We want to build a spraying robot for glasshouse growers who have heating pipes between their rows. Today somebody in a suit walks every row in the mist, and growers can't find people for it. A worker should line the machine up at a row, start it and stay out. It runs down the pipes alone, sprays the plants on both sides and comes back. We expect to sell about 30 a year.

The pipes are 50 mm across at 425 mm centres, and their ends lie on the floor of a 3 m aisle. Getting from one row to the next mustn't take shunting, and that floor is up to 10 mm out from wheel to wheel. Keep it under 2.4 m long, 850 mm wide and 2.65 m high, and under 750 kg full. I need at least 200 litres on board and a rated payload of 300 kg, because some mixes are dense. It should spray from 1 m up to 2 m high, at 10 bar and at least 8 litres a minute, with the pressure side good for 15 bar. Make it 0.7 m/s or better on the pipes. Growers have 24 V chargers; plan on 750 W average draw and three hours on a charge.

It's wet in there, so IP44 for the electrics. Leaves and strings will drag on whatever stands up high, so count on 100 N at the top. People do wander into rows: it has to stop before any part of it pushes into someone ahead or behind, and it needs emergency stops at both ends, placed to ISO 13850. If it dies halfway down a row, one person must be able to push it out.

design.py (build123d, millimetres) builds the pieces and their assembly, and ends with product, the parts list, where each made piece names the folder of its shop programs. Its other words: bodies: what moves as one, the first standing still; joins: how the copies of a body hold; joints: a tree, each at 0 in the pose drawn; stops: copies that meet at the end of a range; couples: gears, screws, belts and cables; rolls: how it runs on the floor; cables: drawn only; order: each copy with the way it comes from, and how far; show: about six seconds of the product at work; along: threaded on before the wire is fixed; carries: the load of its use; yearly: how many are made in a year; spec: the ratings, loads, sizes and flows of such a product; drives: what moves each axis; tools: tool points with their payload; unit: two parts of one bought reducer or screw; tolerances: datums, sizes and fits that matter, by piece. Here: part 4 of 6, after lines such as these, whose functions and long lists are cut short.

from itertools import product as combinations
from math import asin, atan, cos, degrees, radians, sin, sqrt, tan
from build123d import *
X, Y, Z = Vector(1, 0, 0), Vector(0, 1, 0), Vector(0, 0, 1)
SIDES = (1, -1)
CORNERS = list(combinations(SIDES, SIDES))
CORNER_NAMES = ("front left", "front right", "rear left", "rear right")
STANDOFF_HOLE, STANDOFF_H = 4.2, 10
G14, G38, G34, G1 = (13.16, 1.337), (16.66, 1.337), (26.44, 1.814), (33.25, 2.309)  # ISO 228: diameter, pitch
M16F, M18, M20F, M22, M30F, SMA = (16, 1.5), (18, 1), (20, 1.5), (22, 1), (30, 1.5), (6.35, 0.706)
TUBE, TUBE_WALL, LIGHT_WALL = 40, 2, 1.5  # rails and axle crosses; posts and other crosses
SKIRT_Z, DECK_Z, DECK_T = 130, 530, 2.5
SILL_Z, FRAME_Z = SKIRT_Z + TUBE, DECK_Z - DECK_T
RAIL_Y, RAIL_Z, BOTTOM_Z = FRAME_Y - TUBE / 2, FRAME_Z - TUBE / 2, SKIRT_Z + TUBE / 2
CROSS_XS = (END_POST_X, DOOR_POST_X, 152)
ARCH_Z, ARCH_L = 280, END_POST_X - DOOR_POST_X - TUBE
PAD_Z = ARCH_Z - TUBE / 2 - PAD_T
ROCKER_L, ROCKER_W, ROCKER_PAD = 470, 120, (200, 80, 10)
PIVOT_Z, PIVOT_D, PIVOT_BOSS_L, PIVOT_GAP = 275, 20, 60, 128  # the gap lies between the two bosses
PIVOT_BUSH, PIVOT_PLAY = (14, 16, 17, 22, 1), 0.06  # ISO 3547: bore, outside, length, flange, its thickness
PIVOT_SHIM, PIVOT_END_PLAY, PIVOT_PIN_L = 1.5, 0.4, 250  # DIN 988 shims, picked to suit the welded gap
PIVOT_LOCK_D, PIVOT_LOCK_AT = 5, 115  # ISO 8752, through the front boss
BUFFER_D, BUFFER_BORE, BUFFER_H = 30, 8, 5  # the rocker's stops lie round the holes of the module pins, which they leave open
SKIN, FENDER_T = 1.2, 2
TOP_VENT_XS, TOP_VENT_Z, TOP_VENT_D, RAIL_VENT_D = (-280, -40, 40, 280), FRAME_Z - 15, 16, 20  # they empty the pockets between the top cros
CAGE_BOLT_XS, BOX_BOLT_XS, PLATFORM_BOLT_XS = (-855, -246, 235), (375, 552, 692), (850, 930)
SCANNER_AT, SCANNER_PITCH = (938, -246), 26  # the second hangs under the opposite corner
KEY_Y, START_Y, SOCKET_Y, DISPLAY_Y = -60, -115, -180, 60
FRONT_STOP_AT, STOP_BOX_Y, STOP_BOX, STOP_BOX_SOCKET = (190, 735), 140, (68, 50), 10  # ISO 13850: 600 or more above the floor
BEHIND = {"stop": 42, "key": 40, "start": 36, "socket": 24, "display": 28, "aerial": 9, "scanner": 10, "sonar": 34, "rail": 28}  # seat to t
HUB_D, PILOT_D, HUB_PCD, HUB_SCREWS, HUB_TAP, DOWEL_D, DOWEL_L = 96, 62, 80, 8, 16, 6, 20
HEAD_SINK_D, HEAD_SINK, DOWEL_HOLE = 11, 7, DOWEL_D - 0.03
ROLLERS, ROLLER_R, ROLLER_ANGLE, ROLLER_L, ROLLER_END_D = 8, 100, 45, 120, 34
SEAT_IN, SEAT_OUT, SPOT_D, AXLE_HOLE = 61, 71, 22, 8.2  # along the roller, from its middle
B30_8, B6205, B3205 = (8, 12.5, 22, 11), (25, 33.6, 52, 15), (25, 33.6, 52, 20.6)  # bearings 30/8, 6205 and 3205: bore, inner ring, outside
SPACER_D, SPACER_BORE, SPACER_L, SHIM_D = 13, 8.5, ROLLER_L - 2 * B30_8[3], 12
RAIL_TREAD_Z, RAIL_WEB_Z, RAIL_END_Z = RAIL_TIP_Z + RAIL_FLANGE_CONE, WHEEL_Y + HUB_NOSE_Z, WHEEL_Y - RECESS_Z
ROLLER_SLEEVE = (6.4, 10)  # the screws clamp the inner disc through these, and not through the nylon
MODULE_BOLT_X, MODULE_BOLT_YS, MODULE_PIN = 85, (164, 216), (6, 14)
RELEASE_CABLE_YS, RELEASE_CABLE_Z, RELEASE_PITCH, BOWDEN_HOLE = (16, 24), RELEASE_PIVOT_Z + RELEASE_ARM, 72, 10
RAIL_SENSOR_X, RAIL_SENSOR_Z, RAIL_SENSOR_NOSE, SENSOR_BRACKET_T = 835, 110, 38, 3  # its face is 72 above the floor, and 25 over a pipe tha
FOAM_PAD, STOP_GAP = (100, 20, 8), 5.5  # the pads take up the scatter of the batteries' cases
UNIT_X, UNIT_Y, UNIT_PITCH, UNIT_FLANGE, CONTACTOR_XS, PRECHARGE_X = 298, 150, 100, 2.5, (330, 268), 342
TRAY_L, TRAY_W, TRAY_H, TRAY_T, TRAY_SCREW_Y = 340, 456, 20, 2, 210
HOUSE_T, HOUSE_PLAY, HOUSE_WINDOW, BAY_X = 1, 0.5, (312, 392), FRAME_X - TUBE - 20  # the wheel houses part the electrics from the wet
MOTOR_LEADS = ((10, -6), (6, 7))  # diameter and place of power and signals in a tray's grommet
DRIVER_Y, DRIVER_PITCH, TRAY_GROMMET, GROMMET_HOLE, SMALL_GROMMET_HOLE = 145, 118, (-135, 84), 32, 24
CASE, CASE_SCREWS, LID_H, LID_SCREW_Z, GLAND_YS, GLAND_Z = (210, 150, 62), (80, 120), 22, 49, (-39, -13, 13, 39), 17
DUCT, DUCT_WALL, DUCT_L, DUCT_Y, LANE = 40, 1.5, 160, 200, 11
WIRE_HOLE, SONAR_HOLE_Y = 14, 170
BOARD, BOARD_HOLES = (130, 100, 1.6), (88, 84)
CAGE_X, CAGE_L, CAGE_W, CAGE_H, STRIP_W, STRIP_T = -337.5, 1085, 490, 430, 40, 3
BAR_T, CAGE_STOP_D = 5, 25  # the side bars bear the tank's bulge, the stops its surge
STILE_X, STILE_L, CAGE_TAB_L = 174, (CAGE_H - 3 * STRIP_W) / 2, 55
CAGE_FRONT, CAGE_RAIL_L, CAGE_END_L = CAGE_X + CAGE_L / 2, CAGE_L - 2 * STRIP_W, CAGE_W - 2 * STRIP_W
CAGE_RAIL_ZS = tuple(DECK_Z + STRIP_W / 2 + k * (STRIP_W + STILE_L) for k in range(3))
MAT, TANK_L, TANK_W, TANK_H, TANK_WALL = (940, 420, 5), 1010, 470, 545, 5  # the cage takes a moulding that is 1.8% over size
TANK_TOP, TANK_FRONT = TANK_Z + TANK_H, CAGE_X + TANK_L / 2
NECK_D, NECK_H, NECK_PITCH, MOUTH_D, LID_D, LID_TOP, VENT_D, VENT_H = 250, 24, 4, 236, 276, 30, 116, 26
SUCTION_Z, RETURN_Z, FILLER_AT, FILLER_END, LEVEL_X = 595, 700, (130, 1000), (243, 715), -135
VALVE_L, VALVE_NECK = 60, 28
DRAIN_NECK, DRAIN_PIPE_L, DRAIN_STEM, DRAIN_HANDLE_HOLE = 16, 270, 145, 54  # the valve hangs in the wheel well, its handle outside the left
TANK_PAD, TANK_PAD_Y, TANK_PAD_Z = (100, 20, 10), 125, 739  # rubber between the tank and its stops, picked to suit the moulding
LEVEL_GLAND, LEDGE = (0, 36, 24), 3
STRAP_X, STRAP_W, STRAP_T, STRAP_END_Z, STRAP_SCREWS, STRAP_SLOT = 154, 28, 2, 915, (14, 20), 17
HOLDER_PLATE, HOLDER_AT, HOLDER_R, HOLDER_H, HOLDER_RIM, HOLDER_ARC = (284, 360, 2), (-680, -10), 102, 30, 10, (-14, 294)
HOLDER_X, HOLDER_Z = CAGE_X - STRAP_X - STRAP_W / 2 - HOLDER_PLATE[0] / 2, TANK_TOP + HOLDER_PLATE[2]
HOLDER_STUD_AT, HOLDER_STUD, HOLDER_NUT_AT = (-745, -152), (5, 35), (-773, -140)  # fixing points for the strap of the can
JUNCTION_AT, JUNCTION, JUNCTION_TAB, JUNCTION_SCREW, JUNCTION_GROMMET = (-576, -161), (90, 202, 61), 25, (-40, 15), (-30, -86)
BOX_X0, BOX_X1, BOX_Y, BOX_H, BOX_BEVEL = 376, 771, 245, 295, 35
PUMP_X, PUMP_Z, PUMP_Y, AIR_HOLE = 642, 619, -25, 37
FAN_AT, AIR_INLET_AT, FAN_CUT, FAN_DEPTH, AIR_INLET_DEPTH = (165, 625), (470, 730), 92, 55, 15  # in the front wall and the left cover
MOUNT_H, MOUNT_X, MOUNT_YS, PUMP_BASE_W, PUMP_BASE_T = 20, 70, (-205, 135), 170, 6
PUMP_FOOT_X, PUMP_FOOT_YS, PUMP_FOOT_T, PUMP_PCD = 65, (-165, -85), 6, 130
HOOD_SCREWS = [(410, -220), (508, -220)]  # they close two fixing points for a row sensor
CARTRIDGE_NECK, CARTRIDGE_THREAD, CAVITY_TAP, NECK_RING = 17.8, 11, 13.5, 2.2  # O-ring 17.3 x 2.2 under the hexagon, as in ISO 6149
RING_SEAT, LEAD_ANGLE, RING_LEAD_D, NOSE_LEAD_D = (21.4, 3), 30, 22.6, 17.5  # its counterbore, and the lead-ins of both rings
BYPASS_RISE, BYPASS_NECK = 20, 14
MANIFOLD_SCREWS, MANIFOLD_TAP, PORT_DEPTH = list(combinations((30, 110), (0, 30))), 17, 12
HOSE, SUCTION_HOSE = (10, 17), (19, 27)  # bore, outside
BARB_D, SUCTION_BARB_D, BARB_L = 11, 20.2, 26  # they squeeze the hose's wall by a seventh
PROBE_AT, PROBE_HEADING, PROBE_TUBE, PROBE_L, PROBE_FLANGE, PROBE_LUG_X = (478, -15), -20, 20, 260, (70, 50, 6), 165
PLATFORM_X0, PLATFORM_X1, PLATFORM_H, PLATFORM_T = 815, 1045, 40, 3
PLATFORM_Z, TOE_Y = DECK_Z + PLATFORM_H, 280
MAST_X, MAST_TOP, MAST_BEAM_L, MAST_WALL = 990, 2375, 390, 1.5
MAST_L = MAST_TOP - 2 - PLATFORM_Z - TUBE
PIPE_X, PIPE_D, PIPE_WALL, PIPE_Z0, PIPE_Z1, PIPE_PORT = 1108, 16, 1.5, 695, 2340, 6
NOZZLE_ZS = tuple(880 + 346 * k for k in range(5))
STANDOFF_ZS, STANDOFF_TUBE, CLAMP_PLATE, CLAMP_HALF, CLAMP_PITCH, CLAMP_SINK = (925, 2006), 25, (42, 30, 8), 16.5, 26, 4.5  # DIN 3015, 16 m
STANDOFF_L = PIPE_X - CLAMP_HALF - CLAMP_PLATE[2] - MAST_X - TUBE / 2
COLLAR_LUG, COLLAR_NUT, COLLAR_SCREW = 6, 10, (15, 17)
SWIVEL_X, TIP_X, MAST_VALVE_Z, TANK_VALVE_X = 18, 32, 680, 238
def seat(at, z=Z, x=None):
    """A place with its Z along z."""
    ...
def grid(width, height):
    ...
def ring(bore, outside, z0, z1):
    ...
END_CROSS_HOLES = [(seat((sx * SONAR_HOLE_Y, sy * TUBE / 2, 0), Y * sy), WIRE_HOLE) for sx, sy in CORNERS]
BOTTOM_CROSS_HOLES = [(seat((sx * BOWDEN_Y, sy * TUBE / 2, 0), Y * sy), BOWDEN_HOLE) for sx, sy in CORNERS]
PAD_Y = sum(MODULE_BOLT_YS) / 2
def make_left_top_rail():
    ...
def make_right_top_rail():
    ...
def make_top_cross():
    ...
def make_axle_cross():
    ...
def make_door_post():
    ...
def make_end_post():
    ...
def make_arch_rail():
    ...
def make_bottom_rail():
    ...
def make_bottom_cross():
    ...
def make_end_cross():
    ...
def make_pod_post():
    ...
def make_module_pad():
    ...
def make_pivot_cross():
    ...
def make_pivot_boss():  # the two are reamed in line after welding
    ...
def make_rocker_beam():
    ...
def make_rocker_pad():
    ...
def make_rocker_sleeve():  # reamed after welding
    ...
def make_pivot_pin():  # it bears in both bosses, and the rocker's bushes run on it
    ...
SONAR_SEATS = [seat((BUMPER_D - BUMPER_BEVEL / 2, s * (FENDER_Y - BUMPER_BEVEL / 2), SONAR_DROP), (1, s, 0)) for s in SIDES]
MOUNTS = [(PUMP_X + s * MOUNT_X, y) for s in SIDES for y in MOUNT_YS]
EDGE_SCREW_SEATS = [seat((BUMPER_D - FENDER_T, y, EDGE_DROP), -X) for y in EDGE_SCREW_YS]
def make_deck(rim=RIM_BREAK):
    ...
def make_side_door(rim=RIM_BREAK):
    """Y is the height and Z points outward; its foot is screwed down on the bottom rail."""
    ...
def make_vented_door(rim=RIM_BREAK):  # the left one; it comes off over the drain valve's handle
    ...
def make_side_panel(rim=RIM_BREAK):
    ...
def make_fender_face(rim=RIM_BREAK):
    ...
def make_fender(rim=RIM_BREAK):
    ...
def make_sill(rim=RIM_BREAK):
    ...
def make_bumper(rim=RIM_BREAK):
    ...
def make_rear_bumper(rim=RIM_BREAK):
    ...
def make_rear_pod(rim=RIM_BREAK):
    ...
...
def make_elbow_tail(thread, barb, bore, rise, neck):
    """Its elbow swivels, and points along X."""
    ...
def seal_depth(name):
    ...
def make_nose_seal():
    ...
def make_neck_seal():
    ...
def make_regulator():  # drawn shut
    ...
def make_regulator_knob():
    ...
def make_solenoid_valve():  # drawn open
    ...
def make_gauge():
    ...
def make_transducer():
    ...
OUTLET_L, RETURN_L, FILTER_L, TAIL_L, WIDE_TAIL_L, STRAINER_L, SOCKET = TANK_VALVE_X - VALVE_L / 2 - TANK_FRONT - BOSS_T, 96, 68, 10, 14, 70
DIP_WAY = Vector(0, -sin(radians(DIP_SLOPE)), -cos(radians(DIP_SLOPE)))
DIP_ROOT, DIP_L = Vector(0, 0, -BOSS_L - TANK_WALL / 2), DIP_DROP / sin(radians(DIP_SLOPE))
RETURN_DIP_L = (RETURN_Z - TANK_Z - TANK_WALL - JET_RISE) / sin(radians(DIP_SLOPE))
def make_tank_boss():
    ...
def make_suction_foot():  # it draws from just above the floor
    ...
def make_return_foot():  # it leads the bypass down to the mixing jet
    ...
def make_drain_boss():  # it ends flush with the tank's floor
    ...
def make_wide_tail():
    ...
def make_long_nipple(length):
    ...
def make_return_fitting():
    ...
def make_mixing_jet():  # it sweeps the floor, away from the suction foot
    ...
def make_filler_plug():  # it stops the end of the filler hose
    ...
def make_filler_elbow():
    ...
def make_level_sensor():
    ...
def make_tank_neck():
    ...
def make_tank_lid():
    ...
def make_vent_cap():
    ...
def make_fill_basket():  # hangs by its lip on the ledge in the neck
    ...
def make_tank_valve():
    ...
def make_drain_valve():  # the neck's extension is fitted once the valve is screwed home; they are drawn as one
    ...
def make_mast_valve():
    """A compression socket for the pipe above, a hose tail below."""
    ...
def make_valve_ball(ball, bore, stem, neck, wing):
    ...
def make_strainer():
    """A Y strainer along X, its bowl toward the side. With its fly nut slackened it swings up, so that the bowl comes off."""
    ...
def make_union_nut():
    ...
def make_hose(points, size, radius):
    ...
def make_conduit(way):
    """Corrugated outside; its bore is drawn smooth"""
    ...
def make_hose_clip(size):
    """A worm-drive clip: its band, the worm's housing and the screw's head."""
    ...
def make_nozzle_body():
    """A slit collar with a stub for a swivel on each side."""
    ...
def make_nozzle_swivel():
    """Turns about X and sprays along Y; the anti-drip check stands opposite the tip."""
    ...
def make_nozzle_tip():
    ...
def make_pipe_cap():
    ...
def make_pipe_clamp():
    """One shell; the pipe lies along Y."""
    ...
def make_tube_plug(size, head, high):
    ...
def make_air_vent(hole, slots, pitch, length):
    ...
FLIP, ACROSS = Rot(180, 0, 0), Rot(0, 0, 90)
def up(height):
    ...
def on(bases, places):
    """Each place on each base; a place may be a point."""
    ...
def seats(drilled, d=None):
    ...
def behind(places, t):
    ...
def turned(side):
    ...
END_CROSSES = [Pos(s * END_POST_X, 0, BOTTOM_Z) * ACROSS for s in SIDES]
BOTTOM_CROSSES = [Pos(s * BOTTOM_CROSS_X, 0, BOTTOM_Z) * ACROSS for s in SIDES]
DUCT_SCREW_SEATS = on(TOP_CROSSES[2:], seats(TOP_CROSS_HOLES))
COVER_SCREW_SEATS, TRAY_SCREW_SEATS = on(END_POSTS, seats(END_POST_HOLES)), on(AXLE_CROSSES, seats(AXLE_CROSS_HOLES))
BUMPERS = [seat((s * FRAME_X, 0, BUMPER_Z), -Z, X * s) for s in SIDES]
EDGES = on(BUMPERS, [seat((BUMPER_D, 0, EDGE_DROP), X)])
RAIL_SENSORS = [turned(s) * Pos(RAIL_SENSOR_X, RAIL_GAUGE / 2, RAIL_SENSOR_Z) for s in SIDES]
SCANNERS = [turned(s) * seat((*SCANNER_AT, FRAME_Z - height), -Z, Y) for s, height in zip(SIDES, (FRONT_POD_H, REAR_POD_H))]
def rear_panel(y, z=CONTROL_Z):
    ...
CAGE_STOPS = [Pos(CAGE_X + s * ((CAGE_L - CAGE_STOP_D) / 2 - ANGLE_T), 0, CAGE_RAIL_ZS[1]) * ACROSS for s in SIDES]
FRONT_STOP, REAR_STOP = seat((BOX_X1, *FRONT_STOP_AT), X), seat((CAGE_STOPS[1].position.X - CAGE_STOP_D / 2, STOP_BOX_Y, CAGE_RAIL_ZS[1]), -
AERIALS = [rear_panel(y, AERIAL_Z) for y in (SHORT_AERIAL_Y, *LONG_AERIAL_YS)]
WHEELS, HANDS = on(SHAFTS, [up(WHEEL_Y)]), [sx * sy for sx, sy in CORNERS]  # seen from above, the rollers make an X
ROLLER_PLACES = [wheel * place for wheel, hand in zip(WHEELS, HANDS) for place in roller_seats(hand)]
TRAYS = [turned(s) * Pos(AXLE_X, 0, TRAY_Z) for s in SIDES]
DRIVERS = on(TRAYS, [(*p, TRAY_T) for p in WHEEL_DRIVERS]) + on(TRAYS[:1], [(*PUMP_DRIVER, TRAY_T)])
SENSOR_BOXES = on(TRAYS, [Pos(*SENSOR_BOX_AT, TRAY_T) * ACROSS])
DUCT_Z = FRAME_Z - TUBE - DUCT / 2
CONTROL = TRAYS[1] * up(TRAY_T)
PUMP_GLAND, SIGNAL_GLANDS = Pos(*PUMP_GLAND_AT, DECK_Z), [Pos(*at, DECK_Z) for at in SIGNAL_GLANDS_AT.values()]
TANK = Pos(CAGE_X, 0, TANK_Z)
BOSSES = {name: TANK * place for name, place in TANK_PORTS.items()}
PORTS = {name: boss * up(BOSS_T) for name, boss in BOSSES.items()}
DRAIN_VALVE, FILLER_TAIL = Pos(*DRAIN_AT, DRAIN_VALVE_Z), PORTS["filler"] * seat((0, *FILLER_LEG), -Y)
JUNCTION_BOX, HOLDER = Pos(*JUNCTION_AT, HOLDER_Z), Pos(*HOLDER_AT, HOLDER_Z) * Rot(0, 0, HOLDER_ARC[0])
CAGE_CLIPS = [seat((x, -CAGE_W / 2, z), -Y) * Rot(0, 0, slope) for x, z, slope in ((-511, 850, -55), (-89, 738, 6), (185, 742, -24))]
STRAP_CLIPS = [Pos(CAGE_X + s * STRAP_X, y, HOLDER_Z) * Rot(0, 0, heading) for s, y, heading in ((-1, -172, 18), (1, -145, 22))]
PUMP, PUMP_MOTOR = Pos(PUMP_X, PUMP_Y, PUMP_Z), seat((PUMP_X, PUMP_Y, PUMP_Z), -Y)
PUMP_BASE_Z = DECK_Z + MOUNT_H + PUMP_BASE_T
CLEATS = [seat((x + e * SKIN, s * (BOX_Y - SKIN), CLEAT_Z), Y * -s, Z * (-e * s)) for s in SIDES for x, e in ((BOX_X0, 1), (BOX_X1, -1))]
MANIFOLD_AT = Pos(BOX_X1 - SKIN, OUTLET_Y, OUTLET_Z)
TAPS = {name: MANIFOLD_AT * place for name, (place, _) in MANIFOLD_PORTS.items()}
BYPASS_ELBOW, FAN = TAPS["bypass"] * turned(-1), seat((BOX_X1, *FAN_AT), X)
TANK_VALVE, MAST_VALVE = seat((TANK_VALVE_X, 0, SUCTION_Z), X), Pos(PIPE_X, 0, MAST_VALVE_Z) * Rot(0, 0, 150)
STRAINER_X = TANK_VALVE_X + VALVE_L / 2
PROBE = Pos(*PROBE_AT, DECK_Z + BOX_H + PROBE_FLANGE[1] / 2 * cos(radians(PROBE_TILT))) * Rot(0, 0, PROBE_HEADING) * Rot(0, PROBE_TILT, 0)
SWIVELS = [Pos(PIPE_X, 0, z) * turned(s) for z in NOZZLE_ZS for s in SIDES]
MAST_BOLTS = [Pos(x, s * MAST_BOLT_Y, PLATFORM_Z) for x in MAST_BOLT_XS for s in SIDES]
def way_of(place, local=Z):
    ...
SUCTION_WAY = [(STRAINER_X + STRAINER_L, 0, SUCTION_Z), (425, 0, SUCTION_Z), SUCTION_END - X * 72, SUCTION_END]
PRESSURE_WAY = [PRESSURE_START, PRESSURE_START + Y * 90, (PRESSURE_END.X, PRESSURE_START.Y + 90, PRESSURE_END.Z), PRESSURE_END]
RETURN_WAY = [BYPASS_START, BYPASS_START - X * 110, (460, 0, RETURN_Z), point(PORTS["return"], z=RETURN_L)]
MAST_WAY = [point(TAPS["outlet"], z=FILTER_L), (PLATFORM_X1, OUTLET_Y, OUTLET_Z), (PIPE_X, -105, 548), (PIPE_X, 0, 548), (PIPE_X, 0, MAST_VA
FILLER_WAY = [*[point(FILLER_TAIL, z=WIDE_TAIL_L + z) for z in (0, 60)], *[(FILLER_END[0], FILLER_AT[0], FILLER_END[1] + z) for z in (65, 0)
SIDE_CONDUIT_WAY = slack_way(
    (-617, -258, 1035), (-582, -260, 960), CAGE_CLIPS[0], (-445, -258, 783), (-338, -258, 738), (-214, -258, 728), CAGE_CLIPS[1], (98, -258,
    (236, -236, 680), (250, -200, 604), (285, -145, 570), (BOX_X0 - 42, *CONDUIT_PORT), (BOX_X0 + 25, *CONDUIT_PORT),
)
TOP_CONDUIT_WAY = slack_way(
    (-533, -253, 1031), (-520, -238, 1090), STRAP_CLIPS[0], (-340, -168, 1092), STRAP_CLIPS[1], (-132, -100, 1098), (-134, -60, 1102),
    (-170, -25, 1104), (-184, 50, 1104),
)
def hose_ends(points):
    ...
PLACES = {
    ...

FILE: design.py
    "Tray grommet": on(TRAYS, [Pos(TRAY_GROMMET[0], s * TRAY_GROMMET[1], TRAY_T) * turned(s) for s in SIDES]),
    "Tray screw": on(TRAY_SCREW_SEATS, [up(HOUSE_T + TRAY_T)]),
    "Motor driver": DRIVERS,
    "Driver screw": on(DRIVERS, [(s * DRIVER_PITCH / 2, 0, UNIT_FLANGE) for s in SIDES]),
    "Sensor box": SENSOR_BOXES,
    "Sensor box screw": on(TRAYS, [(*p, TRAY_T + UNIT_FLANGE) for p in SENSOR_BOX_SCREWS]),
    "Cable duct": [Pos(sx * x, sy * DUCT_Y, DUCT_Z) for x in CROSS_XS[1:] for sx, sy in CORNERS],
    "Duct screw": on(DUCT_SCREW_SEATS, [up(DUCT_WALL)]),
    "Frame grommet": on(END_CROSSES, seats(END_CROSS_HOLES)),
    "Cross grommet": on(BOTTOM_CROSSES, seats(BOTTOM_CROSS_HOLES)),
    "Control case": [CONTROL],
    "Case screw": on([CONTROL], [(*p, SKIN) for p in grid(*CASE_SCREWS)]),
    "Case clinch nut": behind(on([CONTROL], LID_SEATS), SKIN),
    "Board standoff": on([CONTROL], grid(*BOARD_HOLES)),
    "Controller board": [CONTROL * up(STANDOFF_H)],
    "Board screw": on([CONTROL], [(*p, STANDOFF_H + BOARD[2]) for p in grid(*BOARD_HOLES)]),
    "Case socket": on(on([CONTROL], GLAND_SEATS), [up(-SKIN)]),
    "Cable gland": [PUMP_GLAND],
    "Gland nut": on([CONTROL], GLAND_SEATS) + behind([PUMP_GLAND], DECK_T),
    "Control lid": [CONTROL * up(LID_Z) * FLIP],
    "Lid gasket": [CONTROL * up(LID_Z - SKIN) * FLIP],
    "Lid screw": on(on([CONTROL], LID_SEATS), [up(SKIN + LID_GAP)]),
    "Stop button": [FRONT_STOP],
    "Stop box": [REAR_STOP],
    "Stop box button": [REAR_STOP * up(STOP_BOX[1])],
    "Stop box rivet nut": on(CAGE_STOPS[1:], seats(STOP_BOX_HOLES)),
    "Stop box screw": on(on(CAGE_STOPS[1:], seats(STOP_BOX_HOLES)), [up(UNIT_FLANGE)]),
    "Key switch": [rear_panel(KEY_Y)],
    "Start button": [rear_panel(START_Y)],
    "Charging socket": [rear_panel(SOCKET_Y)],
    "Panel nut": behind([FRONT_STOP] + [rear_panel(y) for y in (KEY_Y, START_Y, SOCKET_Y)], SKIN),
    "Display": [rear_panel(DISPLAY_Y)],
    "Short aerial": AERIALS[:1],
    "Long aerial": AERIALS[1:],
    "Aerial nut": behind(AERIALS, SKIN),
    "Edge rail": EDGES,
    "Safety edge": EDGES,
    "Edge screw": on(BUMPERS, EDGE_SCREW_SEATS),
    "Laser scanner": SCANNERS,
    "Scanner screw": behind(on(SCANNERS, [(s * SCANNER_PITCH / 2, 0) for s in SIDES]), SKIN),
    "Ultrasonic sensor": on(BUMPERS, SONAR_SEATS),
    "Rail sensor": RAIL_SENSORS,
    "Sensor nut": behind(on(BUMPERS, SONAR_SEATS), FENDER_T),
    "Rail sensor nut": on(RAIL_SENSORS, [up(SENSOR_BRACKET_T), FLIP]),
    # Cage and tank
    "Cage post": [seat((CAGE_X + sx * CAGE_L / 2, sy * CAGE_W / 2, DECK_Z + CAGE_H / 2), Y * -sy, Z * (sx * sy)) for sx, sy in CORNERS],
    "Cage rail": [seat((CAGE_X, s * (CAGE_W - BAR_T) / 2, z), Y * s) for s in SIDES for z in CAGE_RAIL_ZS[:2]],
    "Cage top rail": [seat((CAGE_X, s * (CAGE_W - BAR_T) / 2, CAGE_RAIL_ZS[2]), Y * s) for s in SIDES],
    "Cage end rail": [seat((CAGE_X + s * (CAGE_L - STRIP_T) / 2, 0, z), X * s) for s in SIDES for z in CAGE_RAIL_ZS[::2]],
    "Cage stop": CAGE_STOPS[:1],
    "Rear cage stop": CAGE_STOPS[1:],
    "Cage stile": [
        seat((CAGE_X + sx * STILE_X, s * (CAGE_W - BAR_T) / 2, z + (STRIP_W + STILE_L) / 2), Y * s, Z) for s in SIDES for z in CAGE_RAIL_ZS[:2] for sx in SIDES
    ],
    "Cage tab": [seat((CAGE_FRONT + CAGE_TAB_L / 2, s * (CAGE_W - STRIP_T) / 2, CAGE_RAIL_ZS[0]), Y * s) for s in SIDES],
    "Cage foot": [Pos(x, s * CAGE_W / 2, DECK_Z) * turned(s) for x in CAGE_BOLT_XS for s in SIDES],
    "Tank mat": [Pos(CAGE_X, 0, DECK_Z)],
    "Tank": [TANK],
    "Tank pad": [seat((stop.position.X - s * CAGE_STOP_D / 2, y, TANK_PAD_Z), X * -s) for s, stop in zip(SIDES, CAGE_STOPS) for y in (TANK_PAD_Y, -TANK_PAD_Y)],
    "Tank outlet": [PORTS["outlet"]],
    "Suction foot": [BOSSES["outlet"]],
    "Return foot": [BOSSES["return"]],
    "Tank boss": [BOSSES[name] for name in ("filler", "level")],
    "Filler elbow": [PORTS["filler"]],
    "Filler tail": [FILLER_TAIL],
    "Filler hose": [up(0)],
    "Filler plug": [seat(FILLER_WAY[-1], -Z)],
    "Drain boss": [BOSSES["drain"]],
    "Drain pipe": [BOSSES["drain"] * up(DRAIN_NECK)],
    "Drain valve": [DRAIN_VALVE],
    "Drain valve ball": [DRAIN_VALVE * Rot(0, 90, 0)],
    "Drain spout": behind([DRAIN_VALVE], VALVE_L / 2),
    "Level sensor": [PORTS["level"]],
    "Return fitting": [PORTS["return"]],
    "Mixing jet": [BOSSES["return"] * seat(DIP_ROOT + DIP_WAY * RETURN_DIP_L, DIP_WAY)],
    "Tank neck": [TANK * up(TANK_H)],
    "Fill basket": [TANK * up(TANK_H + NECK_H - LEDGE)],
    "Tank lid": [TANK * up(TANK_H)],
    "Vent cap": [TANK * up(TANK_H + LID_TOP - 3)],
    "Tank strap": [Pos(CAGE_X + s * STRAP_X, 0, TANK_TOP) for s in SIDES],
    "Strap screw": [
        seat((CAGE_X + sx * STRAP_X + x, sy * (CAGE_W / 2 + STRAP_T), CAGE_RAIL_ZS[2] + z), Y * sy) for sx, sy in CORNERS for x, z in grid(*STRAP_SCREWS)
    ],
    "Holder plate": [Pos(HOLDER_X, 0, TANK_TOP)],
    "Holder stud": [Pos(*HOLDER_STUD_AT, TANK_TOP)],
    "Holder wing nut": [Pos(*HOLDER_STUD_AT, TANK_TOP + HOLDER_STUD[1] - 10)],
    "Holder clinch nut": [Pos(*HOLDER_NUT_AT, HOLDER_Z)],
    "Holder band": [HOLDER],
    "Holder rim": [HOLDER * up(HOLDER_H)],
    "Junction base": [JUNCTION_BOX],
    "Junction clinch nut": behind(on([JUNCTION_BOX], junction_screw_seats(JUNCTION_BASE_W, JUNCTION_SCREW[1])), SKIN) + behind(on([JUNCTION_BOX], TRANSMITTER_SCREWS), 0),
    "Junction grommet": on([JUNCTION_BOX], [(*JUNCTION_GROMMET, SKIN)]),
    "Level transmitter": [JUNCTION_BOX * Pos(0, 15, SKIN) * ACROSS],
    "Transmitter screw": on([JUNCTION_BOX], [(*p, SKIN + UNIT_FLANGE) for p in TRANSMITTER_SCREWS]),
    "Junction cover": [JUNCTION_BOX * up(JUNCTION[2]) * Rot(0, 180, 0)],
    "Junction screw": on([JUNCTION_BOX], junction_screw_seats(JUNCTION[0], JUNCTION_SCREW[1])),
    "Conduit clip": CAGE_CLIPS + STRAP_CLIPS[1:],
    "Conduit tie": STRAP_CLIPS[:1],
    "Side conduit": [up(0)],
    "Top conduit": [up(0)],
    "Spare clip base": [seat((-487, -CAGE_W / 2, CAGE_RAIL_ZS[1]), -Y) * Rot(0, 0, 40)],
    # Pump box
    "Deck clinch nut": [Pos(*p, FRAME_Z) * FLIP for p in MOUNTS],
    "Signal gland": SIGNAL_GLANDS,
    "Signal gland nut": behind(SIGNAL_GLANDS, DECK_T),
    "Rubber mount": [Pos(*p, DECK_Z) for p in MOUNTS],
    "Pump base": [Pos(PUMP_X, 0, DECK_Z + MOUNT_H)],
    "Mount screw": [Pos(*p, PUMP_BASE_Z) for p in MOUNTS],
    "Pump motor": [PUMP_MOTOR],
    "Pump motor rotor": [PUMP_MOTOR],
    "Foot screw": [Pos(PUMP_X + x, y, PUMP_BASE_Z + PUMP_FOOT_T) for x, y in PUMP_FEET],
    "Pump": [PUMP],
    "Pump crank": [PUMP_MOTOR],
    "Pump screw": behind(on([PUMP_MOTOR], PUMP_SCREWS), 10),
    "Hood": [Pos(BOX_X0, 0, DECK_Z)],
    "Hood cleat": CLEATS,
    "Hood clinch nut": [Pos(*p, DECK_Z + BOX_H - SKIN) * FLIP for p in HOOD_SCREWS],
    "Hood screw": [Pos(*p, DECK_Z + BOX_H) for p in HOOD_SCREWS],
    "Cleat rivet nut": on(CLEATS, seats(CLEAT_HOLES)),
    "Left box cover": [Pos(BOX_X0, BOX_Y - SKIN, DECK_Z)],
    "Right box cover": [Pos(BOX_X0, SKIN - BOX_Y, DECK_Z)],
    "Box screw": [seat((BOX_X0 + x, s * BOX_Y, DECK_Z + z), Y * s) for s in SIDES for x, z in COVER_SCREWS],
    "Air grommet": [seat((PUMP_X, s * BOX_Y, PUMP_Z), Y * s) for s in SIDES],
    "Filter fan": [FAN],
    "Inlet filter": [seat((AIR_INLET_AT[0], BOX_Y, AIR_INLET_AT[1]), Y)],
    "Suction grommet": [seat((BOX_X0, 0, SUCTION_Z), -X)],
    "Hood grommet": [seat((BOX_X0, *p), -X) for p, _ in HOOD_PORTS[1:]],
    "Manifold": [MANIFOLD_AT],
    "Manifold screw": on([MANIFOLD_AT], [seat((SKIN, y, z), X) for y, z in MANIFOLD_SCREWS]),
    "Hose tail": [TAPS["inlet"]],
    "Bypass elbow": [BYPASS_ELBOW],
    "Line filter": [TAPS["outlet"]],
    "Regulator": [TAPS["regulator"]],
    "Regulator knob": [TAPS["regulator"]],
    "Regulator seal": [TAPS["regulator"] * up(-seal_depth("regulator"))],
    "Regulator neck seal": [TAPS["regulator"] * up(NECK_RING / 2 - RING_SEAT[1])],
    "Pressure gauge": [TAPS["gauge"]],
    "Solenoid valve": [TAPS["solenoid"]],
    "Solenoid seal": [TAPS["solenoid"] * up(-seal_depth("solenoid"))],
    "Solenoid neck seal": [TAPS["solenoid"] * up(NECK_RING / 2 - RING_SEAT[1])],
    "Pressure transducer": [TAPS["transducer"]],
    "Tank valve": [TANK_VALVE],
    "Tank valve ball": [TANK_VALVE],
    "Strainer": [Pos(STRAINER_X, 0, SUCTION_Z)],
    "Union nut": [TANK_VALVE * up(VALVE_L / 2)],
    "Suction hose": [up(0)],
    "Pressure hose": [up(0)],
    "Return hose": [up(0)],
    "Mast hose": [up(0)],
    "Suction hose clip": hose_ends(SUCTION_WAY) + hose_ends(FILLER_WAY),
    "Hose clip": hose_ends(PRESSURE_WAY) + hose_ends(RETURN_WAY) + hose_ends(MAST_WAY),
    "Probe arm": [PROBE * Pos(PROBE_L / 2, 0, 0)],
    "Probe flange": [PROBE * seat((0, 0, 0), -X)],
    "Probe lug": [PROBE * seat((PROBE_LUG_X, 0, PROBE_TUBE / 2), Y)],
    "Probe plug": [PROBE * seat((PROBE_L, 0, 0), X)],
    # Mast
    "Platform": [Pos(PLATFORM_X, 0, PLATFORM_Z) * FLIP],
    "Mast beam": [Pos(MAST_X, 0, PLATFORM_Z + TUBE / 2) * ACROSS],
    "Mast post": [seat((MAST_X, 0, PLATFORM_Z + TUBE + MAST_L / 2), X, Z)],
    "Mast plug": [Pos(MAST_X, 0, MAST_TOP - 2)],
    "Left mast foot": [Pos(MAST_X, MAST_BEAM_L / 2, PLATFORM_Z)],
    "Right mast foot": [Pos(MAST_X, -MAST_BEAM_L / 2, PLATFORM_Z)],
    "Mast bolt": on(MAST_BOLTS, [up(STRIP_T)]),
    "Mast nut": behind(MAST_BOLTS, PLATFORM_T),
    "Pipe arm": [Pos(MAST_X + (TUBE + STANDOFF_L) / 2, 0, z) for z in STANDOFF_ZS],
    "Clamp plate": [seat((PIPE_X - CLAMP_HALF - CLAMP_PLATE[2] / 2, 0, z), X) for z in STANDOFF_ZS],
    "Pipe clamp": [seat((PIPE_X, 0, z), X * s) for s in (-1, 1) for z in STANDOFF_ZS],
    "Clamp screw": [seat((PIPE_X + CLAMP_HALF - CLAMP_SINK, s * CLAMP_PITCH / 2, z), X) for z in STANDOFF_ZS for s in SIDES],
    "Nozzle pipe": [Pos(PIPE_X, 0, PIPE_Z0)],
    "Pipe cap": [Pos(PIPE_X, 0, PIPE_Z1)],
    "Mast valve": [MAST_VALVE],
    "Mast valve ball": [MAST_VALVE],
    "Nozzle body": [Pos(PIPE_X, 0, z) for z in NOZZLE_ZS],
    "Collar screw": [Pos(PIPE_X, 0, z) * seat((COLLAR_LUG, *COLLAR_SCREW), X) for z in NOZZLE_ZS],
    "Nozzle swivel": SWIVELS,
    "Nozzle tip": on(SWIVELS, [seat((TIP_X, 17, 0), Y)]),
}


def placed(name, piece):
    return [place * piece for place in PLACES[name]]


if __name__ == "__main__":
    assembly = Compound(children=[
        *placed("Bottom rail", make_bottom_rail()),  # Bottom rail
        *placed("Bottom cross", make_bottom_cross()),  # Bottom cross
        *placed("End cross", make_end_cross()),  # End cross
        *placed("Door post", make_door_post()),  # Door post
        *placed("End post", make_end_post()),  # End post
        *placed("Arch rail", make_arch_rail()),  # Arch rail
        *placed("Pivot cross", make_pivot_cross()),  # Pivot cross
        *placed("Pivot boss", make_pivot_boss()),  # Pivot boss
        *placed("Axle cross", make_axle_cross()),  # Axle cross
        *placed("Module pad", make_module_pad()),  # Module pad
        *placed("Left top rail", make_left_top_rail()),  # Left top rail
        *placed("Right top rail", make_right_top_rail()),  # Right top rail
        *placed("Top cross", make_top_cross()),  # Top cross
        *placed("Floor pan", make_floor_pan()),  # Floor pan
        *placed("Battery stop", make_battery_stop()),  # Battery stop
        *placed("Front wheel house", make_front_wheel_house()),  # Front wheel house
        *placed("Rear wheel house", make_rear_wheel_house()),  # Rear wheel house
        *placed("Drain sleeve", make_drain_sleeve()),  # Drain sleeve
        *placed("Sensor bracket", make_sensor_bracket()),  # Sensor bracket
        *placed("Side panel", make_side_panel()),  # Side panel
        *placed("Fender", make_fender()),  # Fender
        *placed("Fender face", make_fender_face()),  # Fender face
        *placed("Sill", make_sill()),  # Sill
        *placed("Bumper", make_bumper()),  # Bumper
        *placed("Rear bumper", make_rear_bumper()),  # Rear bumper
        *placed("Pod post", make_pod_post()),  # Pod post
        *placed("Pod screw", make_button_screw(5, 12)),  # Pod screw
        *placed("Front pod", make_front_pod()),  # Front pod
        *placed("Rear pod", make_rear_pod()),  # Rear pod
        *placed("Deck", make_deck()),  # Deck
        *placed("Pod seal", make_pod_seal()),  # Pod seal
        *placed("Side door", make_side_door()),  # Side door
        *placed("Vented door", make_vented_door()),  # Vented door
        *placed("Bay filter", make_air_grille(AIR_INLET_DEPTH)),  # Bay filter

        *placed("Top vent", make_air_vent(TOP_VENT_D, 3, 3, 7)),  # Top vent
        *placed("Front cover", make_front_cover()),  # Front cover
        *placed("Rear cover", make_rear_cover()),  # Rear cover
        *placed("Rivet nut M5", make_rivet_nut(5)),  # Rivet nut M5
        *placed("Rivet nut M8", make_rivet_nut(8)),  # Rivet nut M8
        *placed("Deck screw", make_button_screw(5, 12)),  # Deck screw
        *placed("Door screw", make_button_screw(5, 12)),  # Door screw
        *placed("Cover screw", make_button_screw(5, 12)),  # Cover screw
        *placed("Deck washer", ring(8.4, 16, 0, 1.6)),  # Deck washer
        *placed("Deck bolt", make_hex_bolt(8, 20)),  # Deck bolt
        *placed("Rocker beam", make_rocker_beam()),  # Rocker beam
        *placed("Rocker pad", make_rocker_pad()),  # Rocker pad
        *placed("Rocker sleeve", make_rocker_sleeve()),  # Rocker sleeve
        *placed("Rocker buffer", make_buffer()),  # Rocker buffer
        *placed("Pivot bush", make_pivot_bush()),  # Pivot bush
        *placed("Pivot shim", ring(PIVOT_BUSH[0], PIVOT_D, 0, PIVOT_SHIM)),  # Pivot shim
        *placed("Pivot pin", make_pivot_pin()),  # Pivot pin
        *placed("Pivot lock pin", ring(3, PIVOT_LOCK_D, -PIVOT_D, 0)),  # Pivot lock pin
        *placed("Module bracket", make_module_bracket()),  # Module bracket
        *placed("Module gusset", make_module_gusset()),  # Module gusset
        *placed("Module washer", ring(10.5, 20, 0, 2)),  # Module washer
        *placed("Module screw", make_cap_screw(10, 20)),  # Module screw
        *placed("Module pin", ring(3.6, MODULE_PIN[0], -MODULE_PIN[1], 0)),  # Module pin
        *placed("Bearing housing", make_bearing_housing()),  # Bearing housing
        *placed("Housing screw", make_cap_screw(8, 25)),  # Housing screw
        *placed("Wheel shaft", make_wheel_shaft()),  # Wheel shaft
        *placed("Shaft bearing inner ring", make_inner_ring(B6205)),  # Shaft bearing inner ring
        *placed("Shaft bearing outer ring", ring(B6205[1] + 0.1, B6205[2], 0, B6205[3])),  # Shaft bearing outer ring
        *placed("Wheel bearing inner ring", make_inner_ring(B3205)),  # Wheel bearing inner ring
        *placed("Wheel bearing outer ring", ring(B3205[1] + 0.1, B3205[2], 0, B3205[3])),  # Wheel bearing outer ring
        *placed("Circlip", make_circlip()),  # Circlip
        *placed("Shaft seal", make_shaft_seal()),  # Shaft seal
        *placed("Seal sleeve", make_seal_sleeve()),  # Seal sleeve
        *placed("Key", make_key()),  # Key
        *placed("Gearbox", make_gearbox()),  # Gearbox
        *placed("Gearbox output", make_gearbox_output()),  # Gearbox output
        *placed("Gearbox input", make_gearbox_input()),  # Gearbox input
        *placed("Wheel motor", make_wheel_motor()),  # Wheel motor
        *placed("Wheel motor rotor", make_wheel_motor_rotor()),  # Wheel motor rotor
        *placed("Motor brake", make_motor_brake()),  # Motor brake
        *placed("Brake yoke", make_brake_yoke()),  # Brake yoke
        *placed("Motor encoder", make_motor_encoder()),  # Motor encoder
        *placed("Motor screw", make_cap_screw(6, 20)),  # Motor screw
        *placed("Release base", make_release_base()),  # Release base
        *placed("Release lever", make_release_lever()),  # Release lever
        *placed("Release clinch nut", make_clinch_nut(6)),  # Release clinch nut
        *placed("Release screw", make_button_screw(6, 12)),  # Release screw
        *placed("Wheel hub", make_wheel_hub()),  # Wheel hub
        *placed("Hub dowel", make_pin(DOWEL_D, 0, DOWEL_L)),  # Hub dowel
        *placed("Right-hand disc", make_right_hand_disc()),  # Right-hand disc
        *placed("Left-hand disc", make_left_hand_disc()),  # Left-hand disc
        *placed("Disc screw", make_cap_screw(6, 25)),  # Disc screw
        *placed("Rail roller", make_rail_roller()),  # Rail roller
        *placed("Roller sleeve", ring(*ROLLER_SLEEVE, 0, RAIL_END_Z - RAIL_WEB_Z + HEAD_SINK)),  # Roller sleeve
        *placed("Clamp ring", make_clamp_ring()),  # Clamp ring
        *placed("Rail roller screw", make_cap_screw(6, 50)),  # Rail roller screw
        *placed("Roller core", make_roller_core()),  # Roller core
        *placed("Roller tread", make_roller_tread()),  # Roller tread
        *placed("Roller spacer", make_roller_spacer()),  # Roller spacer
        *placed("Roller bearing inner ring", ring(B30_8[0], B30_8[1], 0, B30_8[3])),  # Roller bearing inner ring
        *placed("Roller bearing outer ring", ring(B30_8[1] + 0.1, B30_8[2], 0, B30_8[3])),  # Roller bearing outer ring
        *placed("Roller shim", ring(B30_8[0] + 0.05, SHIM_D, 0, SEAT_IN - ROLLER_L / 2)),  # Roller shim
        *placed("Roller axle screw", make_cap_screw(8, 150)),  # Roller axle screw
        *placed("Roller nut", make_nut(8, 13, 6.8)),  # Roller nut
        *placed("End washer", make_end_washer()),  # End washer
        *placed("End screw", make_cap_screw(10, 25)),  # End screw
        *placed("Battery", make_battery()),  # Battery
        *placed("Battery pad", make_pad(FOAM_PAD)),  # Battery pad
        *placed("Terminal boot", make_terminal_boot()),  # Terminal boot
        *placed("Battery clamp", make_battery_clamp()),  # Battery clamp
        *placed("Tie rod", make_pin(6, -250, 0)),  # Tie rod
        *placed("Tie rod lock nut", make_nut(6, 10, 5.2)),  # Tie rod lock nut
        *placed("Tie rod nut", make_nut(6, 10, 5.2, 1.8)),  # Tie rod nut
        *placed("Pan clinch nut M6", make_clinch_nut(6)),  # Pan clinch nut M6
        *placed("Pan clinch nut M4", make_clinch_nut(4)),  # Pan clinch nut M4
        *placed("Fuse block", make_fuse_block()),  # Fuse block
        *placed("Contactor", make_contactor()),  # Contactor
        *placed("Main fuse", make_main_fuse()),  # Main fuse
        *placed("Precharge resistor", make_cased_unit(*PRECHARGE)),  # Precharge resistor
        *placed("Radio receiver", make_cased_unit(*RADIO)),  # Radio receiver
        *placed("Converter", make_cased_unit(*CONVERTER)),  # Converter
        *placed("Safety relay", make_cased_unit(*SAFETY_RELAY, RELAY_ROWS)),  # Safety relay
        *placed("Isolator", make_isolator()),  # Isolator
        *placed("Isolator clinch nut", make_clinch_nut(4)),  # Isolator clinch nut
        *placed("Isolator screw", make_button_screw(4, 8)),  # Isolator screw
        *placed("Stud boot", make_stud_boot()),  # Stud boot
        *placed("Unit screw", make_button_screw(4, 8)),  # Unit screw
        *placed("Roof grommet", make_grommet(WIRE_HOLE, 6, HOUSE_T)),  # Roof grommet
        *placed("Front tray", make_front_tray()),  # Front tray
        *placed("Rear tray", make_rear_tray()),  # Rear tray
        *placed("Tray clinch nut", make_clinch_nut(4)),  # Tray clinch nut
        *placed("Tray grommet", make_grommet(GROMMET_HOLE, 0, TRAY_T, MOTOR_LEADS)),  # Tray grommet
        *placed("Tray screw", make_button_screw(5, 12)),  # Tray screw
        *placed("Motor driver", make_driver()),  # Motor driver
        *placed("Driver screw", make_button_screw(4, 8)),  # Driver screw
        *placed("Sensor box", make_sensor_box()),  # Sensor box
        *placed("Sensor box screw", make_button_screw(4, 8)),  # Sensor box screw
        *placed("Cable duct", make_cable_duct()),  # Cable duct
        *placed("Duct screw", make_button_screw(5, 12)),  # Duct screw
        *placed("Frame grommet", make_grommet(WIRE_HOLE, 8, LIGHT_WALL)),  # Frame grommet
        *placed("Cross grommet", make_grommet(BOWDEN_HOLE, 6, LIGHT_WALL)),  # Cross grommet
        *placed("Control case", make_control_case()),  # Control case
        *placed("Case screw", make_button_screw(4, 8)),  # Case screw
        *placed("Case clinch nut", make_clinch_nut(4)),  # Case clinch nut
        *placed("Board standoff", ring(3, STANDOFF_HOLE, 0, STANDOFF_H)),  # Board standoff
        *placed("Controller board", make_controller_board()),  # Controller board
        *placed("Board screw", make_button_screw(3, 6)),  # Board screw
        *placed("Case socket", make_case_socket()),  # Case socket
        *placed("Cable gland", make_gland(16)),  # Cable gland
        *placed("Gland nut", make_nut(16, 20, 5)),  # Gland nut
        *placed("Control lid", make_control_lid()),  # Control lid
        *placed("Lid gasket", make_lid_gasket()),  # Lid gasket
        *placed("Lid screw", make_button_screw(4, 8)),  # Lid screw
        *placed("Stop button", make_stop_button()),  # Stop button
        *placed("Stop box", make_stop_box()),  # Stop box
        *placed("Stop box button", make_stop_button(STOP_BOX_SOCKET)),  # Stop box button
        *placed("Stop box rivet nut", make_rivet_nut(5)),  # Stop box rivet nut
        *placed("Stop box screw", make_button_screw(5, 12)),  # Stop box screw
        *placed("Key switch", make_panel_unit(28, 8, 22, BEHIND["key"], grip=18)),  # Key switch
        *placed("Start button", make_panel_unit(28, 6, 22, BEHIND["start"])),  # Start button
        *placed("Charging socket", make_panel_unit(30, 14, 22, BEHIND["socket"])),  # Charging socket
        *placed("Panel nut", make_nut(22, 26, 4)),  # Panel nut
        *placed("Display", make_display()),  # Display
        *placed("Short aerial", make_aerial(120, 0)),  # Short aerial
        *placed("Long aerial", make_aerial(162, 5)),  # Long aerial
        *placed("Aerial nut", make_nut(SMA[0], 8, 2)),  # Aerial nut
        *placed("Edge rail", make_edge_rail()),  # Edge rail
        *placed("Safety edge", make_safety_edge()),  # Safety edge
        *placed("Edge screw", make_button_screw(5, 8)),  # Edge screw
        *placed("Laser scanner", make_scanner()),  # Laser scanner
        *placed("Scanner screw", make_button_screw(4, 8)),  # Scanner screw
        *placed("Ultrasonic sensor", make_panel_unit(21, 2, 18, BEHIND["sonar"])),  # Ultrasonic sensor
        *placed("Rail sensor", make_pin(M30F[0], -RAIL_SENSOR_NOSE, BEHIND["rail"])),  # Rail sensor
        *placed("Sensor nut", make_nut(18, 22, 4)),  # Sensor nut
        *placed("Rail sensor nut", make_nut(M30F[0], 36, 5)),  # Rail sensor nut
        *placed("Cage post", make_cage_post()),  # Cage post
        *placed("Cage rail", make_cage_rail()),  # Cage rail
        *placed("Cage top rail", make_cage_top_rail()),  # Cage top rail
        *placed("Cage end rail", make_cage_end_rail()),  # Cage end rail
        *placed("Cage stop", make_cage_stop()),  # Cage stop
        *placed("Rear cage stop", make_rear_cage_stop()),  # Rear cage stop
        *placed("Cage stile", make_cage_stile()),  # Cage stile
        *placed("Cage tab", make_cage_tab()),  # Cage tab
        *placed("Cage foot", make_cage_foot()),  # Cage foot
        *placed("Tank mat", make_tank_mat()),  # Tank mat
        *placed("Tank", make_tank()),  # Tank
        *placed("Tank pad", make_pad(TANK_PAD)),  # Tank pad
        *placed("Tank outlet", make_long_nipple(OUTLET_L)),  # Tank outlet
        *placed("Suction foot", make_suction_foot()),  # Suction foot
        *placed("Return foot", make_return_foot()),  # Return foot
        *placed("Tank boss", make_tank_boss()),  # Tank boss
        *placed("Filler elbow", make_filler_elbow()),  # Filler elbow
        *placed("Filler tail", make_wide_tail()),  # Filler tail
        *placed("Filler hose", make_hose(FILLER_WAY, SUCTION_HOSE, 300)),  # Filler hose
        *placed("Filler plug", make_filler_plug()),  # Filler plug
        *placed("Drain boss", make_drain_boss()),  # Drain boss
        *placed("Drain pipe", make_long_nipple(DRAIN_PIPE_L)),  # Drain pipe
        *placed("Drain valve", make_drain_valve()),  # Drain valve
        *placed("Drain valve ball", make_valve_ball(30, 19, 8, DRAIN_STEM, 22)),  # Drain valve ball
        *placed("Drain spout", make_wide_tail()),  # Drain spout
        *placed("Level sensor", make_level_sensor()),  # Level sensor
        *placed("Return fitting", make_return_fitting()),  # Return fitting
        *placed("Mixing jet", make_mixing_jet()),  # Mixing jet
        *placed("Tank neck", make_tank_neck()),  # Tank neck
        *placed("Fill basket", make_fill_basket()),  # Fill basket
        *placed("Tank lid", make_tank_lid()),  # Tank lid
        *placed("Vent cap", make_vent_cap()),  # Vent cap
        *placed("Tank strap", make_tank_strap()),  # Tank strap
        *placed("Strap screw", make_button_screw(4, 6)),  # Strap screw
        *placed("Holder plate", make_holder_plate()),  # Holder plate
        *placed("Holder stud", make_fitting([(HOLDER_STUD[0], 0, HOLDER_STUD[1])])),  # Holder stud
        *placed("Holder wing nut", make_wing_nut(HOLDER_STUD[0])),  # Holder wing nut
        *placed("Holder clinch nut", make_clinch_nut(6)),  # Holder clinch nut
        *placed("Holder band", make_holder_band()),  # Holder band
        *placed("Holder rim", make_holder_rim()),  # Holder rim
        *placed("Junction base", make_junction_base()),  # Junction base
        *placed("Junction clinch nut", make_clinch_nut(4)),  # Junction clinch nut
        *placed("Junction grommet", make_grommet(WIRE_HOLE, 8, SKIN)),  # Junction grommet
        *placed("Level transmitter", make_cased_unit(*TRANSMITTER)),  # Level transmitter
        *placed("Transmitter screw", make_button_screw(4, 5)),  # Transmitter screw
        *placed("Junction cover", make_junction_cover()),  # Junction cover
        *placed("Junction screw", make_button_screw(4, 8)),  # Junction screw
        *placed("Conduit clip", make_conduit_clip()),  # Conduit clip
        *placed("Conduit tie", make_conduit_clip(tail=60)),  # Conduit tie
        *placed("Side conduit", make_conduit(SIDE_CONDUIT_WAY)),  # Side conduit
        *placed("Top conduit", make_conduit(TOP_CONDUIT_WAY)),  # Top conduit
        *placed("Spare clip base", make_conduit_clip(loop=False)),  # Spare clip base
        *placed("Deck clinch nut", make_clinch_nut(6)),  # Deck clinch nut
        *placed("Signal gland", make_gland(12)),  # Signal gland
        *placed("Signal gland nut", make_nut(12, 17, 5)),  # Signal gland nut
        *placed("Rubber mount", make_rubber_mount()),  # Rubber mount
        *placed("Pump base", make_pump_base()),  # Pump base
        *placed("Mount screw", make_cap_screw(6, 12)),  # Mount screw
        *placed("Pump motor", make_pump_motor()),  # Pump motor
        *placed("Pump motor rotor", make_pump_motor_rotor()),  # Pump motor rotor
        *placed("Foot screw", make_cap_screw(6, 12)),  # Foot screw
        *placed("Pump", make_pump()),  # Pump
        *placed("Pump crank", make_pump_crank()),  # Pump crank
        *placed("Pump screw", make_cap_screw(6, 20)),  # Pump screw
        *placed("Hood", make_hood()),  # Hood
        *placed("Hood cleat", make_hood_cleat()),  # Hood cleat
        *placed("Hood clinch nut", make_clinch_nut(4)),  # Hood clinch nut
        *placed("Hood screw", make_button_screw(4, 6)),  # Hood screw
        *placed("Cleat rivet nut", make_rivet_nut(5)),  # Cleat rivet nut
        *placed("Left box cover", make_left_box_cover()),  # Left box cover
        *placed("Right box cover", make_right_box_cover()),  # Right box cover
        *placed("Box screw", make_button_screw(5, 12)),  # Box screw
        *placed("Air grommet", make_air_vent(AIR_HOLE, 5, 5, 22)),  # Air grommet
        *placed("Filter fan", make_air_grille(FAN_DEPTH)),  # Filter fan
        *placed("Inlet filter", make_air_grille(AIR_INLET_DEPTH)),  # Inlet filter
        *placed("Suction grommet", make_grommet(GROMMET_HOLE, 28, SKIN)),  # Suction grommet
        *placed("Hood grommet", make_grommet(SMALL_GROMMET_HOLE, 18, SKIN)),  # Hood grommet
        *placed("Manifold", make_manifold()),  # Manifold
        *placed("Manifold screw", make_button_screw(6, 16)),  # Manifold screw
        *placed("Hose tail", make_hose_tail(TAIL_L)),  # Hose tail
        *placed("Bypass elbow", make_elbow_tail(G38, BARB_D, 7.5, BYPASS_RISE, BYPASS_NECK)),  # Bypass elbow
        *placed("Line filter", make_hose_tail(FILTER_L, 20)),  # Line filter
        *placed("Regulator", make_regulator()),  # Regulator
        *placed("Regulator knob", make_regulator_knob()),  # Regulator knob
        *placed("Regulator seal", make_nose_seal()),  # Regulator seal
        *placed("Regulator neck seal", make_neck_seal()),  # Regulator neck seal
        *placed("Pressure gauge", make_gauge()),  # Pressure gauge
        *placed("Solenoid valve", make_solenoid_valve()),  # Solenoid valve
        *placed("Solenoid seal", make_nose_seal()),  # Solenoid seal
        *placed("Solenoid neck seal", make_neck_seal()),  # Solenoid neck seal
        *placed("Pressure transducer", make_transducer()),  # Pressure transducer
        *placed("Tank valve", make_tank_valve()),  # Tank valve
        *placed("Tank valve ball", make_valve_ball(30, 19, 8, VALVE_NECK, 22)),  # Tank valve ball
        *placed("Strainer", make_strainer()),  # Strainer
        *placed("Union nut", make_union_nut()),  # Union nut
        *placed("Suction hose", make_hose(SUCTION_WAY, SUCTION_HOSE, 70)),  # Suction hose
        *placed("Pressure hose", make_hose(PRESSURE_WAY, HOSE, 45)),  # Pressure hose
        *placed("Return hose", make_hose(RETURN_WAY, HOSE, 70)),  # Return hose
        *placed("Mast hose", make_hose(MAST_WAY, HOSE, 42)),  # Mast hose
        *placed("Suction hose clip", make_hose_clip(SUCTION_HOSE)),  # Suction hose clip
        *placed("Hose clip", make_hose_clip(HOSE)),  # Hose clip
        *placed("Probe arm", make_probe_arm()),  # Probe arm
        *placed("Probe flange", make_probe_flange()),  # Probe flange
        *placed("Probe lug", make_probe_lug()),  # Probe lug
        *placed("Probe plug", make_tube_plug(PROBE_TUBE, 17, 16)),  # Probe plug
        *placed("Platform", make_platform()),  # Platform
        *placed("Mast beam", make_mast_beam()),  # Mast beam
        *placed("Mast post", make_mast_post()),  # Mast post
        *placed("Mast plug", make_tube_plug(TUBE, TUBE, 2)),  # Mast plug
        *placed("Left mast foot", make_left_mast_foot()),  # Left mast foot
        *placed("Right mast foot", make_right_mast_foot()),  # Right mast foot
        *placed("Mast bolt", make_hex_bolt(10, 20)),  # Mast bolt
        *placed("Mast nut", make_nut(10, 16, 8.4, 3)),  # Mast nut
        *placed("Pipe arm", make_pipe_arm()),  # Pipe arm
        *placed("Clamp plate", make_clamp_plate()),  # Clamp plate
        *placed("Pipe clamp", make_pipe_clamp()),  # Pipe clamp
        *placed("Clamp screw", make_cap_screw(6, 35)),  # Clamp screw
        *placed("Nozzle pipe", make_nozzle_pipe()),  # Nozzle pipe
        *placed("Pipe cap", make_pipe_cap()),  # Pipe cap
        *placed("Mast valve", make_mast_valve()),  # Mast valve
        *placed("Mast valve ball", make_valve_ball(16, 7.5, 6, 18, 14)),  # Mast valve ball
        *placed("Nozzle body", make_nozzle_body()),  # Nozzle body
        *placed("Collar screw", make_cap_screw(4, 16)),  # Collar screw
        *placed("Nozzle swivel", make_nozzle_swivel()),  # Nozzle swivel
        *placed("Nozzle tip", make_nozzle_tip()),  # Nozzle tip
    ])

# ---------------------------------------------------------------- joins, joints and order


def copies(name, group=None, of=1):
    """The names of a piece's copies; or of one of so many equal runs of them."""
    names = [f"{name}-{k + 1}" for k in range(len(PLACES[name]))]
    run = len(names) // of
    return names if group is None else names[group * run : (group + 1) * run]


def place_of(copy):
    name, _, number = copy.rpartition("-")
    return PLACES[name][int(number) - 1]


def paired(first, second, how):
    """Joins two lists of copies in their order; the longer one is shared out."""
    first, second = (copies(c) if isinstance(c, str) else c for c in (first, second))
    count = max(len(first), len(second))
    return [[first[k * len(first) // count], second[k * len(second) // count], how] for k in range(count)]


def nearest(first, second, how, count=1):
    """Joins each copy to the nearest copies of the other pieces."""
    others = [c for name in second for c in copies(name)]
    first = copies(first) if isinstance(first, str) else first
    return [[a, b, how] for a in first for b in sorted(others, key=lambda c: (place_of(c).position - place_of(a).position).length)[:count]]


def rounded(vector):
    return [round(v, 4) + 0 for v in Vector(vector)]


def put(what, way=None, travel=60, local=Z):
    """Steps that bring copies in from a way, or each along an axis of its own; copies that come the same way share a step."""
    steps = {}
    for copy in copies(what) if isinstance(what, str) else what:
        steps.setdefault(tuple(rounded(way or way_of(place_of(copy), local))), []).append(copy)
    return [{"put": names, "from": list(direction), "travel": travel} for direction, names in steps.items()]


def group(name, steps, way, travel):
    return [{"group": name, "steps": steps}, {"put": ["@" + name], "from": rounded(way), "travel": travel}]


def first(*names):
    return [{"put": list(names)}]


def hose_steps(hose, clips=()):  # the clips are slid onto a hose before it is pushed on, and screwed tight after
    return [{"put": [hose], "in_place": "threaded"}, *[{"put": [clip], "along": hose} for clip in clips]]


def reached(copy, clear, rise=200):
    """Into the body from above, or from below, then along its own axis."""
    return {"put": [copy], "path": [rounded(way_of(place_of(copy)) * clear), [0, 0, rise]]}


def discs(k):
    return copies("Right-hand disc" if HANDS[k] > 0 else "Left-hand disc", k // 2, 2)


def module_steps(k):
    out, inward = Y * CORNERS[k][1], X * -CORNERS[k][0]
    mine = lambda name: copies(name, k, 4)
    bearings = [mine(f"{kind} bearing inner ring") + mine(f"{kind} bearing outer ring") for kind in ("Shaft", "Wheel")]
    spindle = first(*mine("Wheel shaft")) + put(bearings[0], -out, 140) + put(bearings[1], out, 150)
    bracket = first(*mine("Module bracket")) + put(mine("Module gusset"), out, 120)
    steps = [
        *first(*mine("Bearing housing")),
        *group(f"spindle {k + 1}", spindle, -out, 240),
        *put(mine("Circlip"), -out, 120),
        *put(mine("Seal sleeve"), out, 130),
        *put(mine("Shaft seal"), out, 130),
        *put(mine("Key"), travel=80, local=X),
        *group(f"bracket {k + 1}", bracket, -out, 220),
        *put(mine("Gearbox") + mine("Gearbox output") + mine("Gearbox input"), -out, 110),
        *put(mine("Housing screw"), travel=240),
        *put(mine("Wheel motor") + mine("Wheel motor rotor") + mine("Motor brake") + mine("Brake yoke") + mine("Motor encoder"), inward, 80),
        *put(mine("Motor screw"), travel=210),
    ]
    fastening = [step for name in ("Module washer", "Module screw", "Module pin") for step in put(mine(name), travel=200)]
    return group(f"module {k + 1}", steps, -Z, 220) + fastening


def roller_steps(k):  # the tread is moulded onto the core, and not pushed on
    mine = lambda name: copies(name, k, 4 * ROLLERS)
    bearings, axis = list(zip(mine("Roller bearing inner ring"), mine("Roller bearing outer ring"))), way_of(ROLLER_PLACES[k])
    steps = first(*mine("Roller core")) + put(mine("Roller tread"), axis, 130) + put(bearings[0], axis, 20) + put(mine("Roller spacer"), -axis, 130) + put(bearings[1], -axis, 20)
    return group(f"roller {k + 1}", steps + put(mine("Roller shim"), travel=20), way_of(ROLLER_PLACES[k], X), 70)


def wheel_steps(k):
    out = Y * CORNERS[k][1]
    mine = lambda name: copies(name, k, 4)
    steps = [
        *first(*mine("Wheel hub")),
        *put(mine("Hub dowel")),
        *put(discs(k)),
        *put(mine("Rail roller"), -out),
        *put(mine("Roller sleeve"), -out, 110),
        *put(mine("Clamp ring"), travel=90),
        *put(mine("Rail roller screw"), travel=130),
        *[step for j in range(ROLLERS) for step in roller_steps(k * ROLLERS + j)],
        *put(mine("Disc screw")),  # until now the outer disc is free to give way on its dowels
        *put(mine("Roller axle screw"), travel=170),
        *put(mine("Roller nut"), travel=30),
    ]
    return group(f"wheel {k + 1}", steps, out, 230) + put(mine("End washer")) + put(mine("End screw"))


def by_side(name, travel=60):
    return [step for s in SIDES for step in put([c for c in copies(name) if s * place_of(c).position.Y > 0], Y * s, travel)]


SPRAY_HOSES = ["Pressure hose-1", "Return hose-1", "Mast hose-1"]
TOP_RAIL_NAMES = ("Left top rail", "Right top rail")
M5_NUTS = copies("Rivet nut M5")
CROSSES, BOTH_BUMPERS, BOTH_HOUSES = copies("Pivot cross") + copies("Axle cross"), ["Bumper-1", "Rear bumper-1"], ["Front wheel house-1", "Rear wheel house-1"]
RAIL_NUTS = M5_NUTS[:8] + [c for c in M5_NUTS[8:26] if place_of(c).position.Z > RAIL_Z - 1]
WHEEL_PIECES = (
    "Wheel shaft", "Shaft bearing inner ring", "Wheel bearing inner ring", "Seal sleeve", "Key", "Gearbox output", "Wheel hub", "Hub dowel", "Disc screw", "Rail roller", "Clamp ring",
    "Roller sleeve", "Rail roller screw", "Roller spacer", "Roller bearing inner ring", "Roller shim", "Roller axle screw", "Roller nut", "End washer", "End screw",
)
MODULE_PIECES = (
    "Module bracket", "Module gusset", "Module washer", "Module screw", "Module pin", "Bearing housing", "Housing screw", "Shaft bearing outer ring",
    "Wheel bearing outer ring", "Circlip", "Shaft seal", "Gearbox", "Wheel motor", "Motor brake", "Motor encoder", "Motor screw",
)
ROCKER_PIECES = ("Rocker beam", "Rocker pad", "Rocker sleeve", "Rocker buffer", "Pivot bush")
ROCKER_SWING = round(degrees(asin((ARCH_Z - TUBE / 2 - PAD_Z - ROCKER_PAD[2] - BUFFER_H) / (PAD_Y + BUFFER_D / 2))), 1)  # 15 mm from wheel to wheel
CARRIERS = ["rocker" if sx > 0 else "chassis" for sx, _ in CORNERS]
ROLLER_NAMES = [f"{corner} roller {j + 1}" for corner in CORNER_NAMES for j in range(ROLLERS)]
NOZZLE_NAMES = [f"{side} nozzle {level + 1}" for level in range(len(NOZZLE_ZS)) for side in ("left", "right")]

BODIES = {
    "chassis": ["Bottom rail-1"],
    "rocker": [c for name in ROCKER_PIECES for c in copies(name)] + [c for name in MODULE_PIECES for c in copies(name, 0, 2)],
    **{f"{corner} wheel": discs(k) + [c for name in WHEEL_PIECES for c in copies(name, k, 4)] for k, corner in enumerate(CORNER_NAMES)},
    **{f"{corner} rotor": copies("Wheel motor rotor", k, 4) + copies("Gearbox input", k, 4) for k, corner in enumerate(CORNER_NAMES)},
    **{f"{corner} brake release": copies("Brake yoke", k, 4) for k, corner in enumerate(CORNER_NAMES)},
    **{body: [c for name in ("Roller core", "Roller tread", "Roller bearing outer ring") for c in copies(name, k, 4 * ROLLERS)] for k, body in enumerate(ROLLER_NAMES)},
    **{body: [f"Nozzle swivel-{k + 1}", f"Nozzle tip-{k + 1}"] for k, body in enumerate(NOZZLE_NAMES)},
    "pump": ["Pump motor rotor-1", "Pump crank-1"],
    "tank valve": ["Tank valve ball-1"],
    "drain valve": ["Drain valve ball-1"],
    "release lever": ["Release lever-1"],
    "mast valve": ["Mast valve ball-1"],
    "pressure knob": ["Regulator knob-1"],
}


def hinge(name, place, axis, carrier="chassis", **more):
    return {"name": name, "type": "hinge", "on": carrier, "moves": name, "at": rounded(place.position), "axis": rounded(axis), **more}
